We sell tools to home workshops and small repair shops, and need a small drill press vise for our own range.
Buyers now hold work by hand or with odd clamps, and the drill tears it loose.

1. It belongs to the trade's 3 inch size: jaws 76 mm wide, within 1 mm. It must take work up to 65 mm thick and grip it over at least 15 mm of height.
2. A hand push of 150 N must give at least 3.5 kN of grip, and the grip must stay when the hand lets go. The vise must carry 4.5 kN without damage, wherever on the jaws' height the work bears.
3. One hand must take it from closed to fully open in under 20 seconds. The moving jaw must follow in both directions, and nothing needed to work the vise may be loose.
4. A drill of up to 13 mm must pass right through the work on the vise's centreline without touching the vise.
5. Drill tables have slots that run left to right and take M10 bolts, at spacings that differ from press to press. Held by two bolts in one such slot, the vise must shift at least 45 mm front to back once they are slackened.
6. Room under the chuck is short. Apart from the handle in use, nothing may stand more than 50 mm above the table. The vise must pack complete into 200 x 150 x 50 mm and weigh no more than 2.5 kg.
7. It lives among chips and cutting fluid in unheated rooms. Owners will oil it now and then, but no more.
8. We expect to sell 20,000 a year. This is a cheap tool, and cost decides between designs that meet the needs above.
9. The maker is a small iron foundry with its own machine shop. Its moulds part on one flat plane, and its taps cut ordinary V threads only.

**Design reasoning**

**What the loads come to**

1. The vise must carry 4.5 kN between the jaws, even with the work at their top edge. The bit must pass below the work, the jaw must be pulled as well as pushed, and everything must fit under 50 mm.

**Keeping the drill's path open**

2. A screw behind the moving jaw pushes it along two flat ways toward a fixed jaw. A screw under the work, pulling the jaw, would shorten the force loop, but it would lie in the drill's path. Here a 26 mm window runs between the ways, leaving 6.5 mm each side of a 13 mm drill.

3. The height is a stack. From the table up: 5.1 mm of air, 5 mm screw heads, a 4.76 mm keeper, 0.15 mm of play and 10 mm of way at the window. That puts the ways at 25 mm. Jaws 20 mm deep end at 45 mm, and the screw's axis at 35 mm pushes at half their depth.

**A screw that is quick and still holds**

4. The thread is single-start Tr14 x 3.
   - Its lead angle is atan(3 / (π x 12.5)) = 4.4°. With friction of 0.15 the friction angle is about 8.8°, so it holds by itself.
   - A two-start thread would halve the turns, but its 8.7° leaves no margin.
   - A tapped M14 x 2 would suit the maker's taps, but needs 38 turns for 76 mm, against 25. At two turns a second that is 19 s, right at the limit.
   - So the trapezoidal thread is screw cut on a lathe, straight into the base's iron. This is slower than tapping, but saves a separate nut.

5. Thread and tip together take about 1.9 N m per kN: 6.25 mm x tan 13.2° = 1.47, plus 0.15 x 2.9 mm = 0.43. So 3.5 kN takes 6.7 N m, or 45 mm of lever at 150 N. With work at the jaws' top edge, friction on the ways and keeper takes about 0.5 kN more, so the screw must give 4 kN. That is 7.6 N m, or 51 mm of lever. I take 9.7 N m as the worst torque, from 180 N at 54 mm.

6. A crossbar with 45 mm arms strikes the table on every half turn, as the axis is only 35 mm up. A loose key gets lost. So the handle is hinged in the screw's head. In line with the screw it is spun by the fingers; folded across, it is a lever for the last turn.

7. The handle is 3/8 inch rod and reaches 65.5 mm from its rivet, so the hand pushes about 54 mm out. With 4 mm less, work at the top edge would get 150 x 0.05 / 1.9 - 0.5 = 3.45 kN, just short. Folded sideways for packing, it stays inside the base's 68 mm half width. Its 4.3 mm tongue lies in a 4.5 mm fork, whose cheeks carry the torque; the rivet only keeps the handle in. At 9.7 N m (180 N, 54 mm out) the tongue sees 180 x 48 / 27 = 320 MPa where it leaves the fork. Mild steel would bend, so handle and screw are quenched and tempered 42CrMo4.

**Pushing and pulling the jaw through one joint**

8. The screw's 9.7 mm tip presses on the floor of a blind socket in the jaw. Behind its end a 6 mm neck forms a ring groove, which a steel horseshoe straddles to draw the jaw back. The groove is 6.5 mm wide, so the horseshoe never takes the clamping thrust. The price is about 0.7 mm of lost motion on reversing.
   - Clamping 4.5 kN at the jaws' top edge, friction included, the neck carries 5,100 / 28.3 = 180 MPa.
   - Wound hard against the open stop, the screw pulls about 9.7 / (1.47 + 0.15 x 4) = 4.7 kN. That is 4,700 / 24.5 = 192 MPa on the horseshoe, which yields at 355.

9. A set screw in the groove would need adjusting and could work loose. The horseshoe goes into its pocket from below, and the keeper shuts it in.

**Keeping the jaw down and square**

10. The jaw's tongue is 25.8 mm wide in the 26 mm window, so the jaw can't turn with the screw. The keeper under the tongue reaches 10 mm under each way. Work gripped at the top edge, 10 mm above the axis, lifts the jaw's front with about 4.5 x 10 / 22 = 2 kN. The keeper holds it: across its screw holes it sees 2,050 x 10.5 / 140 = 154 MPa, and it yields at 355. The tongue is 0.15 mm deeper than the ways are thick, so the keeper's screws can be tight while the jaw still slides.

**Iron where the force turns round**

11. Base and sliding jaw are grey iron EN-GJL-200, the foundry's own trade. Welding a base from plate would add cutting, jigs and straightening to 20,000 pieces a year. At 4.5 kN:
    - fixed jaw, loaded at its top edge: 4,500 x 20 / 2,240 = 40 MPa
    - root of the screw boss, with friction from work at the top edge: 5,100 x 11 / 1,610 = 35 MPa
    - bed, through slots and window, with the work at the jaws' top edge: 4,500 x 32 x 12 / 62,000 + 4,500 / 1,000 = 32 MPa
    - thread, at the same 5.1 kN: about five turns of 59 mm², so 17 MPa
    - sliding jaw, ahead of the horseshoe's pocket: 2,250 x 19 / 545 = 78 MPa, a rough figure

12. Four slots, 62 x 12.5 mm, lie in 10 mm flanges outside the bed, where M10 washers have room. Long slots suit tables of different spacing.

13. Iron jaw faces would wear, so each jaw has a hardened C45 plate, 76 x 19 x 4 mm, with crossed grooves. Its screws are 40 mm apart, so the key passes beside the boss to reach the fixed plate.

**Making the pieces**

- **Base:** sand cast with its parting at the underside, one core for the hollow below and a riser on each solid end. It is painted, then milled, so nothing needs masking. This asks for 3° of draft on most walls, 2 mm of stock on running faces, and a window that flares beside the boss where the cutter runs out.
- **Sliding jaw:** sand cast with a flat parting at its soles and 1.5° of draft, painted, milled, drilled and tapped.
- **Jaw plates:** cropped from annealed strip, coined, drilled and countersunk, then hardened and ground on top.
- **Lead screw:** turned from bar, threaded, spot faced, cross drilled, forked and plated.
- **Handle:** turned at both ends, tongue milled and drilled, plated.
- **Keeper and horseshoe:** blanked from the same 4.76 mm S355 strip, tumbled and zinc plated.
- **Bought:** one DIN 660 rivet 3 x 16, four M4 x 12 countersunk screws, two M5 x 12 cap screws.

**Putting it together**

1. Screw one plate to each jaw.
2. Put the handle's tongue in the fork and close the rivet, leaving the handle free.
3. Lower the sliding jaw onto the ways.
4. Grease the screw and run it through the boss until its tip bottoms in the socket. The tip passes the 11 mm bore.
5. Push the horseshoe up over the neck.
6. Screw on the keeper with thread locker, its longer side toward the handle.
7. Run the jaw through its travel and oil the bare faces.

**Check against the brief**

| Need | Verdict |
|---|---|
| Jaws 76 mm, work to 65 mm, grip 15 mm high | Met: 76, 76 and 19 mm |
| 3.5 kN from 150 N | Met by calculation: 150 x 0.054 / 1.9 = 4.3 kN at the screw's height, handle fully folded. With work at the top edge, friction on the ways and keeper takes about 0.5 kN of this, which leaves 3.8 kN. That is a thin margin on an assumed friction of 0.15, so 3.5 kN at the top edge isn't shown until it is measured; if it falls short, the handle must be longer. A 180 N push makes 9.7 N m, or 5.1 kN at the screw's height, at which sliding jaw, fork and open stop have to be tested |
| Grip stays | Met by calculation, with 4.4° of lead against 8.8° of friction; under drilling vibration, to be tested |
| Carries 4.5 kN | Stresses in the base are low on paper, at most 40 MPa in iron of 200 MPa strength; sliding jaw and fork to be tested |
| Open in 20 s | About 13 s at two turns a second; to be tested |
| Jaw follows, nothing loose | Met: the tip pushes, the horseshoe pulls, and the handle is riveted on |
| 13 mm drill passes | Met: 26 mm window, and the keeper stops level with the gripping face |
| M10 bolts, 45 mm shift | Met: 62 - 10 = 52 mm |
| 50 mm high, box 200 x 150 x 50 mm | Met: 45 mm; 175 x 136 x 45 mm with the handle folded sideways |
| 2.5 kg | Met: 2.17 kg (base 1.65, jaw 0.22, steel 0.3) |
| Chips, fluid, damp | Paint and plating; running faces and jaw plates are bare and rust if never oiled; to be tested |
| 20,000 a year, cheap | Processes suit the volume; not costed, so the maker must price it before release, the screw-cut thread first |

**Weak spots I accept, and one that stays open**

- The folded handle goes right round only with the screw's head past the table's edge. Further in, it is flipped every half turn. It has no detent and drops when let go.
- The ways end 7 mm short of the fixed plate, so thinner work has no way beneath it.
- The jaw can slew by 0.2 / 23, about half a degree, and about 0.7° at full opening, where the window flares.
- Only 2.75 mm of iron covers the thread at the top of the boss.
- There is no thrust washer; the greased tip wears on iron.
- Hard winding against the open stop may put some 150 MPa into the iron wall behind the horseshoe, an estimate to be tested. Well over 9.7 N m could crack it. This one stays open: the jaw's pad must be lengthened to thicken that 7 mm wall, and the stress worked out again, before release.
- Only its screws locate each jaw plate.

design.py (build123d, millimetres) builds the pieces and their assembly, and ends with product, the parts list, where each made piece names the folder of its shop programs. Its other words: bodies: what moves as one, the first standing still; joins: how the copies of a body hold; joints: a tree, each at 0 in the pose drawn; holds_by: the pair that keeps a setting, or hand, or load; stops: copies that meet at the end of a range; loops: pins that close a linkage; order: each copy with the way it comes from, and how far; show: about six seconds of the product at work; set: formed after fitting; edge: stands at a table's edge; yearly: how many are made in a year; spec: the ratings, loads, sizes and flows of such a product; turn: leaves its place by turning; lead: screwed in along its way.

FILE: design.py
"""Drill press vise, 3 inch, with a folding handle."""
from math import acos, atan2, cos, degrees, hypot, radians, sin, tan

from build123d import *


JAW_W, JAW_TOP = 76, 45
LEDGE_Z = 43  # cast shoulders behind the machined jaw tops
JOINT_X = 130  # where the closed jaws meet
OPENING = 76
AXIS_Z = 35  # height of the lead screw
STOCK = 2  # machining stock on the castings
DRAFT, JAW_DRAFT = 3, 1.5
EDGE_R, CORNER_R, STEP_R, ROOT_R = 1, 1.5, 2, 3  # edges and roots of the castings

# Base: x from the handle's end, z from the table
BASE_L, BASE_W, BASE_R, FLANGE_T = 151, 136, 4, 10
BED_W, BED_Z = 78, 24
WAY_X0, WAY_X1, WAY_Z = 30, 123, 25
SLOT_L, SLOT_W, SLOT_PITCH, SLOT_ROWS = 62, 12.5, 74, 108  # for M10 table bolts
BOSS_L, BOSS_W, BOSS_TOP, BOSS_DRAFT = 20, 24, 45, 5
RELIEF_L, RELIEF_W, RELIEF_FLARE, RELIEF_R = 17, 35, 8, 5.5  # the window flares out beside the boss, where the cutter runs out
GAP_W = 26
GAP_X1, GAP_R = 133, 6  # far end of the window
FIXED_X1, RIB_X1, RIB_W = 146, 148, 63
RECESS_X1, RECESS_W, RECESS_Z, RECESS_R = 142, 64, 18, 5  # hollow underside
RUNNER_X0, RUNNER_X1, RUNNER_W, RUNNER_Z = 35, 130, 46, 15  # the keeper's track

# Jaw plates: x from the middle, y from the top edge, z from the seat
PLATE_T, PLATE_H = 4, 19
PLATE_Z = JAW_TOP - PLATE_H / 2
PLATE_HOLES = 40
PLATE_SCREW, PLATE_SCREW_L, PLATE_CLEAR, SINK_D, HEAD_SUNK = 4, 12, 4.5, 9.36, 0.2  # ISO 10642 M4
PLATE_KEY, KEEPER_KEY = 2.5, 4  # hexagon keys
PLATE_TAP, PLATE_DRILL = 10.5, 13  # depths in the sliding jaw
GROOVE_PITCH, GROOVE_DEPTH, GROOVE_SHIFT = 12, 0.5, 1.5  # coined vee grooves, which cross and notch the top edge
GROOVE_RUN = 4 * GROOVE_PITCH  # from edge to edge, so that they cross on both
SEAT_X = JOINT_X + PLATE_T

# Sliding jaw: x from the seat of its plate, z from the table
JAW_X = JOINT_X - PLATE_T
JAW_L, JAW_TOP_L, PAD_L, PAD_W = 18, 14, 23, 27
TONGUE_W = GAP_W - 0.2
TONGUE_Z = RUNNER_Z - 0.15  # gives the keeper its play
SOCKET_D, SOCKET_DEPTH = 10, 16.5  # the screw's greased tip pushes on its floor

# Keeper
KEEPER_L, KEEPER_W, KEEPER_T, KEEPER_R = 24, RUNNER_W, 4.76, 3  # 3/16 inch strip
KEEPER_HOLES, KEEPER_SCREW, KEEPER_SCREW_L, KEEPER_CLEAR = 15, 5, 12, 5.5  # ISO 4762 M5, class 10.9
KEEPER_TAP, KEEPER_DRILL = 10.5, 13  # depths in the tongue
KEEPER_X, KEEPER_SCREW_X = -8, -6
RECESS_X0 = JAW_X + KEEPER_X - KEEPER_L / 2 - OPENING  # the keeper stops against this wall

# Lead screw: z from the head's end. It and the boss have a right-hand Tr14 x 3 thread (ISO 2904).
THREAD_D, PITCH, THREAD_ANGLE = 14, 3, 30
ROOT_D = 10.5
NUT_BORE, NUT_D, NUT_SINK, SINK_ANGLE = 11, 14.5, 15, 118  # screw cut in the iron, as no trapezoidal tap is stocked
ROOT_W = 1.06  # floor of both grooves, for 0.2 of backlash
HEAD_D, HEAD_L, THREAD_END, SCREW_L, CHAMFER = 12, 21, 119, 142.5, 0.5
RUN_OUT, TURNS = 21.5, 33  # where the thread's groove ends by the head, and its turns from there
TIP_D = SOCKET_D - 0.3
COLLAR_L, NECK_D, NECK_L = 4, 6, 6.5  # ring groove; its end play keeps the clamping thrust off the retainer
FORK_W, FORK_DEPTH = 4.5, 9.5
RIVET_D, RIVET_HOLE, RIVET_Z = 3, 3.1, 4
RIVET_L, RIVET_GRIP, SPOT_D = 16, 10.8, 5.5  # DIN 660, between two spot faces; the shank beyond the grip makes the second head
SCREW_X = JAW_X - PAD_L + SOCKET_DEPTH - SCREW_L

# Retainer: y from the screw's axis. This horseshoe straddles the ring groove and draws the jaw back.
RETAINER_W, RETAINER_T, RETAINER_R, RETAINER_TOP = 16.5, KEEPER_T, 2, 2
NOTCH_W, END_PLAY = NECK_D + 0.5, 0.5
POCKET_L, POCKET_W, POCKET_TOP = 21, 5, AXIS_Z + RETAINER_TOP + 0.3  # its pocket in the tongue, which the keeper shuts
POCKET_X = SOCKET_DEPTH - PAD_L - COLLAR_L - END_PLAY - POCKET_W / 2

# Handle: z from the rivet
HANDLE_D, HANDLE_L, FLAT_L = 9.525, 65.5, 13.5  # 3/8 inch rod
FLAT_T, FLAT_R, EYE_D = FORK_W - 0.2, 0.8, RIVET_D + 0.2
TURNED, FOLDED = 40, 45  # the rivet's lean from upright, and the handle's angle to the screw

FOOT, HANG, LEFT = (Align.CENTER, Align.MIN), (Align.CENTER, Align.MAX), (Align.MIN, Align.CENTER)
NUT_FRAME = Plane.YZ.shift_origin((0, 0, AXIS_Z))
NUT_START = (SCREW_X + RUN_OUT + PITCH / 2 - PITCH * TURNED / 360) % PITCH - 2 * PITCH  # in mesh with the screw
NUT_TURNS = BOSS_L // PITCH + 4


def lean(height, angle=DRAFT):
    return height * tan(radians(angle))


def thread_groove(floor_d, mouth_d, start, turns):
    """The turns of a trapezoidal groove about Z, which begins on +X at z = start."""
    mouth_w = ROOT_W + lean(abs(mouth_d - floor_d), THREAD_ANGLE / 2)
    corners = [(floor_d, -ROOT_W), (mouth_d, -mouth_w), (mouth_d, mouth_w), (floor_d, ROOT_W)]
    section = Face(Wire.make_polygon([(d / 2, 0, w / 2) for d, w in corners]))
    turn = Solid.sweep(section, Edge.make_helix(PITCH, PITCH, floor_d / 2), is_frenet=True)
    return [Pos(0, 0, start + k * PITCH) * turn for k in range(turns)]


def make_recess():
    # The cored hollow under the bed, with the runners standing in it
    x0 = RECESS_X0 - lean(TONGUE_Z + STOCK)
    with BuildPart() as recess:
        with BuildSketch(Plane.XY.offset(-STOCK)), Locations((x0, 0)):
            RectangleRounded(RECESS_X1 - x0, RECESS_W, RECESS_R, align=LEFT)
        extrude(amount=RECESS_Z + STOCK, taper=DRAFT)
        fillet(recess.edges().group_by(Axis.Z)[-1], ROOT_R)
        with BuildSketch(Plane.XY.offset(RUNNER_Z - STOCK)), Locations((RUNNER_X0, 0)):
            RectangleRounded(RUNNER_X1 - RUNNER_X0, RUNNER_W, ROOT_R, align=LEFT)
        extrude(amount=RECESS_Z - RUNNER_Z + STOCK, taper=-DRAFT, mode=Mode.SUBTRACT)
        fillet(recess.edges(Select.LAST).group_by(Axis.Z)[-1], STEP_R)
    return recess.part


def make_base_casting():
    recess = make_recess()
    with BuildPart() as casting:
        with BuildSketch(Plane.YZ.offset(-STOCK)) as section:  # flanges and bed
            with Locations((0, FLANGE_T)):
                Rectangle(BASE_W + 2 * STOCK, FLANGE_T + STOCK, align=HANG)
                Trapezoid(BED_W + 2 * lean(BED_Z - FLANGE_T), BED_Z - FLANGE_T, 90 - DRAFT, align=FOOT)
            fillet(section.vertices().group_by(Axis.Y)[1].sort_by(Axis.X)[1:3], ROOT_R)
            fillet(section.vertices().group_by(Axis.Y)[-1], CORNER_R)
        extrude(amount=BASE_L + 2 * STOCK)
        with BuildSketch(Plane.YZ.offset(-STOCK)) as section:  # screw boss
            with Locations((0, BED_Z)):
                Rectangle(BED_W / 2, ROOT_R, align=HANG)
                Trapezoid(BOSS_W + 2 * lean(BOSS_TOP - BED_Z, BOSS_DRAFT), BOSS_TOP - BED_Z, 90 - BOSS_DRAFT, align=FOOT)
            fillet(section.vertices().group_by(Axis.Y)[1].sort_by(Axis.X)[1:3], ROOT_R)
            fillet(section.vertices().group_by(Axis.Y)[-1], CORNER_R)
        extrude(amount=STOCK + BOSS_L + ROOT_R)
        with BuildSketch(Plane.XY.offset(-STOCK)), Locations((BASE_L / 2, 0)):  # drafted outline
            RectangleRounded(BASE_L + 2 * lean(STOCK), BASE_W + 2 * lean(STOCK), BASE_R)
        extrude(amount=JAW_TOP + 2 * STOCK, taper=DRAFT, mode=Mode.INTERSECT)
        fillet(casting.edges().filter_by(Axis.X).filter_by_position(Axis.Z, 0, FLANGE_T).sort_by(Axis.Y)[0], EDGE_R)  # runs on along the flanges and both ends
        with BuildSketch(Plane.XY.offset(-STOCK)), Locations((BASE_L / 2, 0)), GridLocations(SLOT_PITCH, SLOT_ROWS, 2, 2):
            SlotOverall(SLOT_L - 2 * lean(STOCK), SLOT_W - 2 * lean(STOCK))
        extrude(amount=FLANGE_T + STOCK, taper=-DRAFT, mode=Mode.SUBTRACT)
        fillet(casting.edges(Select.LAST).group_by(Axis.Z)[-1], EDGE_R)
        foot = BED_Z - CORNER_R
        for z in (foot, WAY_Z + STOCK):  # ways, flush with the bed's sides and ramped at both ends
            with BuildSketch(Plane.XY.offset(z)), Locations((WAY_X0 + z - WAY_Z, 0)):
                Rectangle(WAY_X1 - WAY_X0 - 2 * (z - WAY_Z), BED_W - 2 * lean(z - BED_Z), align=LEFT)
        loft(ruled=True)
        flare = lean(JAW_TOP - foot, JAW_DRAFT)
        with BuildSketch(Plane.XY.offset(foot)), Locations((SEAT_X - STOCK - flare, 0)):  # fixed jaw
            RectangleRounded(FIXED_X1 - SEAT_X + STOCK + 2 * flare, JAW_W + 2 * flare, CORNER_R, align=LEFT)
        extrude(amount=JAW_TOP + STOCK - foot, taper=JAW_DRAFT)
        with BuildSketch(Plane.XY.offset(BED_Z)), Locations((SEAT_X, 0)):  # ramp at its root
            Rectangle(2 * (STOCK + ROOT_R), JAW_W - 2 * CORNER_R)
        extrude(amount=ROOT_R, taper=45)
        with BuildSketch(Plane.XY.offset(foot)), Locations((SEAT_X, 0)):  # rib behind it
            RectangleRounded(RIB_X1 - SEAT_X + flare, RIB_W + 2 * flare, CORNER_R, align=LEFT)
        extrude(amount=LEDGE_Z - foot, taper=JAW_DRAFT)
        with BuildSketch(Plane.XY.offset(-STOCK)) as relief:
            with Locations((BOSS_L, 0)):
                Rectangle(RELIEF_L, RELIEF_W, align=LEFT)
            chamfer(relief.vertices().group_by(Axis.X)[-1], RELIEF_FLARE)
            fillet(relief.vertices(), RELIEF_R)
            offset(amount=-lean(BED_Z + STOCK))
        extrude(amount=BOSS_TOP + 2 * STOCK, taper=-DRAFT, mode=Mode.SUBTRACT)
        with BuildSketch(Plane.XY.offset(RUNNER_Z - STOCK)), Locations((BOSS_L + ROOT_R, 0)):  # window
            RectangleRounded(GAP_X1 - STOCK - BOSS_L - ROOT_R, GAP_W - 2 * STOCK, GAP_R - STOCK, align=LEFT)
        extrude(amount=WAY_Z - RUNNER_Z + 2 * STOCK, taper=-JAW_DRAFT, mode=Mode.SUBTRACT)
        add(recess, mode=Mode.SUBTRACT)
    return casting.part


def make_base():
    casting = make_base_casting()
    groove = [NUT_FRAME * turn for turn in thread_groove(NUT_D, NUT_BORE - 0.4, NUT_START, NUT_TURNS)]
    with BuildPart() as base:
        add(casting)
        split(bisect_by=Plane.XY)  # underside
        split(bisect_by=Plane.XY.offset(JAW_TOP), keep=Keep.BOTTOM)
        with BuildSketch(Plane.XY.offset(WAY_Z)), Locations((WAY_X0 - STOCK, 0)):  # ways and the plate's seat
            Rectangle(SEAT_X - WAY_X0 + STOCK, BASE_W, align=LEFT)
        extrude(amount=JAW_TOP, mode=Mode.SUBTRACT)
        with BuildSketch(Plane.XY.offset(RUNNER_Z)), Locations((RUNNER_X0 - STOCK, 0)):  # runners
            Rectangle(RUNNER_X1 - RUNNER_X0 + 2 * STOCK, RUNNER_W + 2 * STOCK, align=LEFT)
        extrude(amount=-RUNNER_Z, mode=Mode.SUBTRACT)
        with BuildSketch(Plane.XY.offset(RUNNER_Z)), Locations((BOSS_L + STOCK, 0)):  # guiding edges of the window
            RectangleRounded(GAP_X1 - BOSS_L - STOCK, GAP_W, GAP_R, align=LEFT)
        extrude(amount=WAY_Z - RUNNER_Z, mode=Mode.SUBTRACT)
        with BuildSketch(Plane.YZ.offset(SEAT_X)), Locations((0, PLATE_Z)), GridLocations(PLATE_HOLES, 0, 2, 1):
            Circle(PLATE_SCREW / 2)  # tapped through
        extrude(amount=BASE_L - SEAT_X, mode=Mode.SUBTRACT)
        with Locations(Plane((lean(AXIS_Z), 0, AXIS_Z), z_dir=(-1, 0, 0))):
            CounterSinkHole(NUT_BORE / 2, NUT_SINK / 2, BOSS_L + STOCK, counter_sink_angle=SINK_ANGLE)
        for turn in groove:
            add(turn, mode=Mode.SUBTRACT)
    return base.part


def make_jaw_casting():
    parting = WAY_Z - STOCK
    half = JAW_W / 2 + lean(JAW_TOP - parting, JAW_DRAFT)
    with BuildPart() as casting:
        with BuildSketch(Plane.XY.offset(parting)) as plan:
            with Locations((-JAW_L, 0)):
                Rectangle(JAW_L + STOCK, 2 * half, align=LEFT)
            with Locations((-PAD_L, 0)):
                Rectangle(PAD_L, PAD_W, align=LEFT)
            fillet(plan.vertices(), CORNER_R)
        extrude(amount=JAW_TOP + STOCK - parting, taper=JAW_DRAFT)
        with BuildSketch(Plane.XZ) as shoulder, Locations((0, LEDGE_Z)):
            Polygon((-PAD_L, 0), (-JAW_TOP_L, 0), (lean(2 * STOCK) - JAW_TOP_L, 2 * STOCK), (-PAD_L, 2 * STOCK), align=None)
            fillet(shoulder.vertices().group_by(Axis.Y)[0].sort_by(Axis.X)[-1], EDGE_R)
        extrude(amount=half, both=True, mode=Mode.SUBTRACT)
        with BuildSketch(Plane.XY.offset(parting)), Locations((-PAD_L, 0)):  # tongue
            Rectangle(PAD_L, TONGUE_W + 2 * STOCK, align=LEFT)
        extrude(amount=TONGUE_Z - WAY_Z, taper=JAW_DRAFT)
    return casting.part


def make_sliding_jaw():
    casting = make_jaw_casting()
    with BuildPart() as jaw:
        add(casting)
        with BuildSketch(Plane.YZ), Locations((0, WAY_Z)):  # seat, top, soles and tongue are machined
            Rectangle(BASE_W, JAW_TOP - WAY_Z, align=FOOT)
            Rectangle(TONGUE_W, WAY_Z - TONGUE_Z, align=HANG)
        extrude(amount=-PAD_L - STOCK, mode=Mode.INTERSECT)
        with Locations(Plane((-PAD_L, 0, AXIS_Z), z_dir=(-1, 0, 0))):
            Hole(SOCKET_D / 2, SOCKET_DEPTH)
        with BuildSketch(Plane.YZ), Locations((0, PLATE_Z)), GridLocations(PLATE_HOLES, 0, 2, 1):
            Circle(PLATE_SCREW / 2)
        extrude(amount=-PLATE_DRILL, mode=Mode.SUBTRACT)
        with BuildSketch(Plane.XY.offset(TONGUE_Z)), Locations((KEEPER_SCREW_X, 0)), GridLocations(0, KEEPER_HOLES, 1, 2):
            Circle(KEEPER_SCREW / 2)
        extrude(amount=KEEPER_DRILL, mode=Mode.SUBTRACT)
        with BuildSketch(Plane.XY.offset(TONGUE_Z)), Locations((POCKET_X, 0)):
            SlotOverall(POCKET_L, POCKET_W, rotation=90)
        extrude(amount=POCKET_TOP - TONGUE_Z, mode=Mode.SUBTRACT)
    return jaw.part


def make_grooves():
    """The two sets of vee grooves in a jaw plate, which run on past its edges."""
    notches = JAW_W // GROOVE_PITCH
    starts = [(k + 0.5) * GROOVE_PITCH for k in range(-notches // 2 - GROOVE_RUN // GROOVE_PITCH, notches // 2)]
    with BuildPart() as grooves:
        for side in (1, -1):
            way = (side * GROOVE_RUN, -PLATE_H, 0)
            with BuildSketch(*[Plane((GROOVE_SHIFT + side * x, 0, PLATE_T), x_dir=(0, 0, 1), z_dir=way) for x in starts]):
                RegularPolygon(GROOVE_DEPTH, 4)
            extrude(amount=JAW_W, both=True)
    return grooves.part


def make_jaw_plate():
    grooves = make_grooves()
    with BuildPart() as plate:
        with BuildSketch():
            Rectangle(JAW_W, PLATE_H, align=HANG)
        extrude(amount=PLATE_T)
        add(grooves, mode=Mode.SUBTRACT)
        with Locations((0, -PLATE_H / 2, PLATE_T)), GridLocations(PLATE_HOLES, 0, 2, 1):
            CounterSinkHole(PLATE_CLEAR / 2, SINK_D / 2, counter_sink_angle=90)
    return plate.part


def make_keeper():
    with BuildPart() as keeper:
        with BuildSketch():
            RectangleRounded(KEEPER_L, KEEPER_W, KEEPER_R)
            with Locations((KEEPER_SCREW_X - KEEPER_X, 0)), GridLocations(0, KEEPER_HOLES, 1, 2):
                Circle(KEEPER_CLEAR / 2, mode=Mode.SUBTRACT)
        extrude(amount=KEEPER_T)
    return keeper.part


def make_retainer():
    with BuildPart() as retainer:
        with BuildSketch() as outline:
            with Locations((0, RETAINER_TOP)):
                Rectangle(RETAINER_W, AXIS_Z + RETAINER_TOP - TONGUE_Z, align=HANG)
                SlotCenterToCenter(2 * RETAINER_TOP, NOTCH_W, rotation=90, mode=Mode.SUBTRACT)
            fillet(outline.vertices().group_by(Axis.Y)[0] + outline.vertices().group_by(Axis.Y)[-1], RETAINER_R)
        extrude(amount=RETAINER_T)
    return retainer.part


def make_lead_screw():
    head, crest, tip = HEAD_D / 2, THREAD_D / 2, TIP_D / 2
    neck = SCREW_L - COLLAR_L
    groove = thread_groove(ROOT_D, THREAD_D + 0.4, RUN_OUT, TURNS)
    with BuildPart() as screw:
        with BuildSketch(Plane.XZ):
            Polygon((0, 0), (head - CHAMFER, 0), (head, CHAMFER), (head, HEAD_L), (crest, HEAD_L + crest - head),
                    (crest, THREAD_END - crest + tip), (tip, THREAD_END), (tip, neck - NECK_L), (NECK_D / 2, neck - NECK_L),
                    (NECK_D / 2, neck), (tip, neck), (tip, SCREW_L - CHAMFER), (tip - CHAMFER, SCREW_L), (0, SCREW_L), align=None)
        revolve(axis=Axis.Z)
        with BuildSketch():  # fork
            Rectangle(THREAD_D, FORK_W)
        extrude(amount=FORK_DEPTH, mode=Mode.SUBTRACT)
        with Locations(Plane.XZ.shift_origin((0, 0, RIVET_Z))):
            Hole(RIVET_HOLE / 2)
        with BuildSketch(Plane.XZ.offset(RIVET_GRIP / 2)), Locations((0, RIVET_Z)):  # spot faces
            Circle(SPOT_D / 2)
        spot = extrude(amount=head, mode=Mode.SUBTRACT)
        mirror(spot, Plane.XZ, mode=Mode.SUBTRACT)
        for turn in groove:
            add(turn, mode=Mode.SUBTRACT)
    return screw.part


def make_handle():
    with BuildPart() as handle:
        with BuildSketch():
            Circle(HANDLE_D / 2)
        extrude(amount=-HANDLE_L)
        chamfer(handle.edges().sort_by(Axis.Z)[0], CHAMFER)
        Sphere(HANDLE_D / 2)  # a round end clears the floor of the fork
        with BuildSketch(Plane.YZ), GridLocations(FLAT_T + HANDLE_D, 0, 2, 1):
            RectangleRounded(HANDLE_D, 2 * FLAT_L, FLAT_R)
        extrude(amount=HANDLE_D, both=True, mode=Mode.SUBTRACT)
        with Locations(Plane.XZ):
            Hole(EYE_D / 2)
    return handle.part


def make_rivet():
    """Round-head rivet, as closed."""
    head_r, head_h = 0.875 * RIVET_D, 0.6 * RIVET_D
    with BuildPart() as rivet:
        with BuildSketch(Plane.XZ):
            with BuildLine():
                Polyline((head_r, 0), (RIVET_D / 2, 0), (RIVET_D / 2, -RIVET_GRIP), (head_r, -RIVET_GRIP))
                TangentArc((0, head_h), (head_r, 0), tangent=(1, 0))
                TangentArc((0, -RIVET_GRIP - head_h), (head_r, -RIVET_GRIP), tangent=(1, 0))
                Line((0, head_h), (0, -RIVET_GRIP - head_h))
            make_face()
        revolve(axis=Axis.Z)
    return rivet.part


def make_screw(outline, key, top):
    """A socket screw from its half outline and its key size."""
    with BuildPart() as screw:
        with BuildSketch(Plane.XZ):
            Polygon(*outline, align=None)
        revolve(axis=Axis.Z)
        with BuildSketch(Plane.XY.offset(top)):
            RegularPolygon(key / 2, 6, major_radius=False)
        extrude(amount=-0.7 * key, mode=Mode.SUBTRACT)
    return screw.part


def make_plate_screw():
    r, head = PLATE_SCREW / 2, SINK_D / 2 - HEAD_SUNK
    return make_screw([(0, 0), (0, -PLATE_SCREW_L), (r, -PLATE_SCREW_L), (r, r - head), (head, 0)], PLATE_KEY, 0)


def make_keeper_screw():
    r, head, high = KEEPER_SCREW / 2, 0.85 * KEEPER_SCREW, KEEPER_SCREW
    return make_screw([(0, high), (0, -KEEPER_SCREW_L), (r, -KEEPER_SCREW_L), (r, 0), (head, 0), (head, high)], KEEPER_KEY, high)

if __name__ == "__main__":
    plate, plate_screw, keeper_screw = make_jaw_plate(), make_plate_screw(), make_keeper_screw()
    fixed_seat = Plane((SEAT_X, 0, JAW_TOP), x_dir=(0, -1, 0), z_dir=(-1, 0, 0)).location
    sliding_seat = Plane((JAW_X, 0, JAW_TOP), x_dir=(0, 1, 0), z_dir=(1, 0, 0)).location
    sinks = [Pos(side * PLATE_HOLES / 2, -PLATE_H / 2, PLATE_T - HEAD_SUNK) for side in (-1, 1)]
    spindle = Location((SCREW_X, 0, AXIS_Z), (TURNED, 0, 0)) * Plane.YZ.location
    hinge = spindle * Pos(0, 0, RIVET_Z)
    keeper = Pos(JAW_X, 0, TONGUE_Z - KEEPER_T)
    assembly = Compound(children=[
        Location() * make_base(),  # Base-1
        Location((JAW_X, 0, 0)) * make_sliding_jaw(),  # Sliding jaw-1
        *[seat * plate for seat in (fixed_seat, sliding_seat)],  # Jaw plate
        *[seat * sink * plate_screw for seat in (fixed_seat, sliding_seat) for sink in sinks],  # Plate screw
        spindle * make_lead_screw(),  # Lead screw-1
        hinge * Rot(0, FOLDED, 0) * make_handle(),  # Handle-1
        hinge * Location((0, RIVET_GRIP / 2, 0), (-90, 0, 0)) * make_rivet(),  # Rivet-1
        Location((JAW_X + POCKET_X - RETAINER_T / 2, 0, AXIS_Z)) * Plane.YZ.location * make_retainer(),  # Retainer-1
        keeper * Pos(KEEPER_X, 0, 0) * make_keeper(),  # Keeper-1
        *[keeper * Location((KEEPER_SCREW_X, side * KEEPER_HOLES / 2, 0), (180, 0, 0)) * keeper_screw for side in (-1, 1)],  # Keeper screw
    ])

STROKE = OPENING / PITCH * 360
FORK_ROOM = FORK_DEPTH - RIVET_Z
FOLD = 90 + degrees(acos(HANDLE_D / 2 / hypot(FORK_ROOM, HEAD_D / 2)) - atan2(HEAD_D / 2, FORK_ROOM))  # to the fork's floor
RIVET_AXIS = [0, -sin(radians(TURNED)), cos(radians(TURNED))]
HANDLE_WAY = [-cos(radians(FOLDED)), -sin(radians(FOLDED)) * RIVET_AXIS[2], sin(radians(FOLDED)) * RIVET_AXIS[1]]
HAND_GRIP_N, RATED_N = 3500, 4500

product = {
    "name": "Drill press vise, 3 inch",
    "yearly": 20000,
    "pieces": {
        "Base": {"folder": "base", "material": "cast iron", "finish": "#6f9c80 paint"},  # hammered paint; ways, jaw top and underside are bare
        "Sliding jaw": {"folder": "sliding_jaw", "material": "cast iron", "finish": "#6f9c80 paint"},  # top and sliding faces are bare
        "Jaw plate": {"folder": "jaw_plate", "material": "steel C45", "finish": "steel"},
        "Lead screw": {"folder": "lead_screw", "material": "alloy steel 42CrMo4", "finish": "chrome"},
        "Handle": {"folder": "handle", "material": "alloy steel 42CrMo4", "finish": "chrome"},
        "Keeper": {"folder": "keeper", "material": "structural steel S355", "finish": "zinc steel"},
        "Retainer": {"folder": "retainer", "material": "structural steel S355", "finish": "zinc steel"},
        "Rivet": {"bought": f"round-head rivet DIN 660, {RIVET_D} x {RIVET_L}", "material": "steel", "finish": "chrome", "grams": 1,
                  "set": True},  # closed by orbital riveting, which leaves the handle free
        "Plate screw": {"bought": f"ISO10642 M{PLATE_SCREW}x{PLATE_SCREW_L}"},
        "Keeper screw": {"bought": f"ISO4762 M{KEEPER_SCREW}x{KEEPER_SCREW_L}"},  # they go in with thread locker
    },
    "bodies": {
        "frame": ["Base-1", "Jaw plate-1", "Plate screw-1", "Plate screw-2"],
        "jaw": ["Sliding jaw-1", "Jaw plate-2", "Plate screw-3", "Plate screw-4", "Retainer-1", "Keeper-1", "Keeper screw-1", "Keeper screw-2"],
        "screw": ["Lead screw-1", "Rivet-1"],
        "handle": ["Handle-1"],
    },
    "joins": [["Rivet-1", "Lead screw-1", "stake"]],
    "joints": [
        {"name": "turn", "type": "screw", "on": "frame", "moves": "screw", "at": [BOSS_L / 2, 0, AXIS_Z], "axis": [1, 0, 0], "pitch": PITCH,
         "range": [-STROKE, 0]},
        {"name": "slide", "type": "slide", "on": "frame", "moves": "jaw", "at": [JAW_X + KEEPER_X, 0, WAY_Z], "axis": [1, 0, 0], "range": [-OPENING, 0]},
        {"name": "fold", "type": "hinge", "on": "screw", "moves": "handle", "at": [SCREW_X + RIVET_Z, 0, AXIS_Z], "axis": RIVET_AXIS,
         "range": [-FOLD - FOLDED, FOLD - FOLDED], "holds_by": "hand"},  # no detent: let go, it drops until it lies on the bench or hangs
    ],
    "loops": [{"between": ["screw", "jaw"], "at": [JAW_X + POCKET_X, 0, AXIS_Z], "axis": [1, 0, 0]}],  # the tip pushes, the collar pulls on the retainer after 0.7 of lost motion
    "stops": [
        {"joint": "slide", "at": 0, "between": ["Jaw plate-2", "Jaw plate-1"]},
        {"joint": "slide", "at": -OPENING, "between": ["Keeper-1", "Base-1"]},
        {"joint": "fold", "at": FOLD - FOLDED, "between": ["Handle-1", "Lead screw-1"]},
        {"joint": "fold", "at": -FOLD - FOLDED, "between": ["Handle-1", "Lead screw-1"]},
    ],
    "order": [
        {"put": ["Base-1"]},
        {"put": ["Jaw plate-1"], "from": [0, 0, 1], "travel": 30},
        {"put": ["Plate screw-1", "Plate screw-2"], "from": [-1, 0, 0], "travel": 20},
        {"group": "spindle", "steps": [
            {"put": ["Lead screw-1"]},
            {"put": ["Handle-1"], "from": HANDLE_WAY, "travel": 20},
            {"put": ["Rivet-1"], "from": RIVET_AXIS, "travel": 20}]},
        {"group": "jaw", "steps": [
            {"put": ["Sliding jaw-1"]},
            {"put": ["Jaw plate-2"], "from": [1, 0, 0], "travel": 20},
            {"put": ["Plate screw-3", "Plate screw-4"], "from": [1, 0, 0], "travel": 20}]},
        {"put": ["@jaw"], "from": [0, 0, 1], "travel": 40},
        {"put": ["@spindle"], "from": [-1, 0, 0], "travel": SCREW_L, "lead": PITCH, "at": [0, 0, AXIS_Z]},
        {"put": ["Retainer-1"], "from": [0, 0, -1], "travel": 30},
        {"put": ["Keeper-1"], "from": [0, 0, -1], "travel": 20},
        {"put": ["Keeper screw-1", "Keeper screw-2"], "from": [0, 0, -1], "travel": 20},
    ],
    "show": [
        {"move": {"fold": -FOLDED}, "seconds": 0.5},
        {"move": {"turn": -0.6 * STROKE}, "seconds": 2.2},
        {"move": {"turn": -TURNED - 180}, "seconds": 2},
        {"move": {"fold": 90 - FOLDED}, "seconds": 0.5},
        {"move": {"turn": -TURNED}, "seconds": 0.8},
        {"move": {"turn": 0, "fold": 0}, "seconds": 0.4},
    ],
    "edge": [-1, 0, 2],
    "spec": {
        "work": [{"drive": "turn", "by": "hand", "out": "slide", "travel": OPENING, "newtons": HAND_GRIP_N}],
        "loads": [{"joint": "turn", "newton_metres": 9.7},
                  {"on": "Jaw plate-1", "newtons": RATED_N, "way": [1, 0, 0], "at": [JOINT_X, 0, PLATE_Z]},
                  {"on": "Jaw plate-2", "newtons": RATED_N, "way": [-1, 0, 0], "at": [JOINT_X, 0, PLATE_Z]}],
    },
}
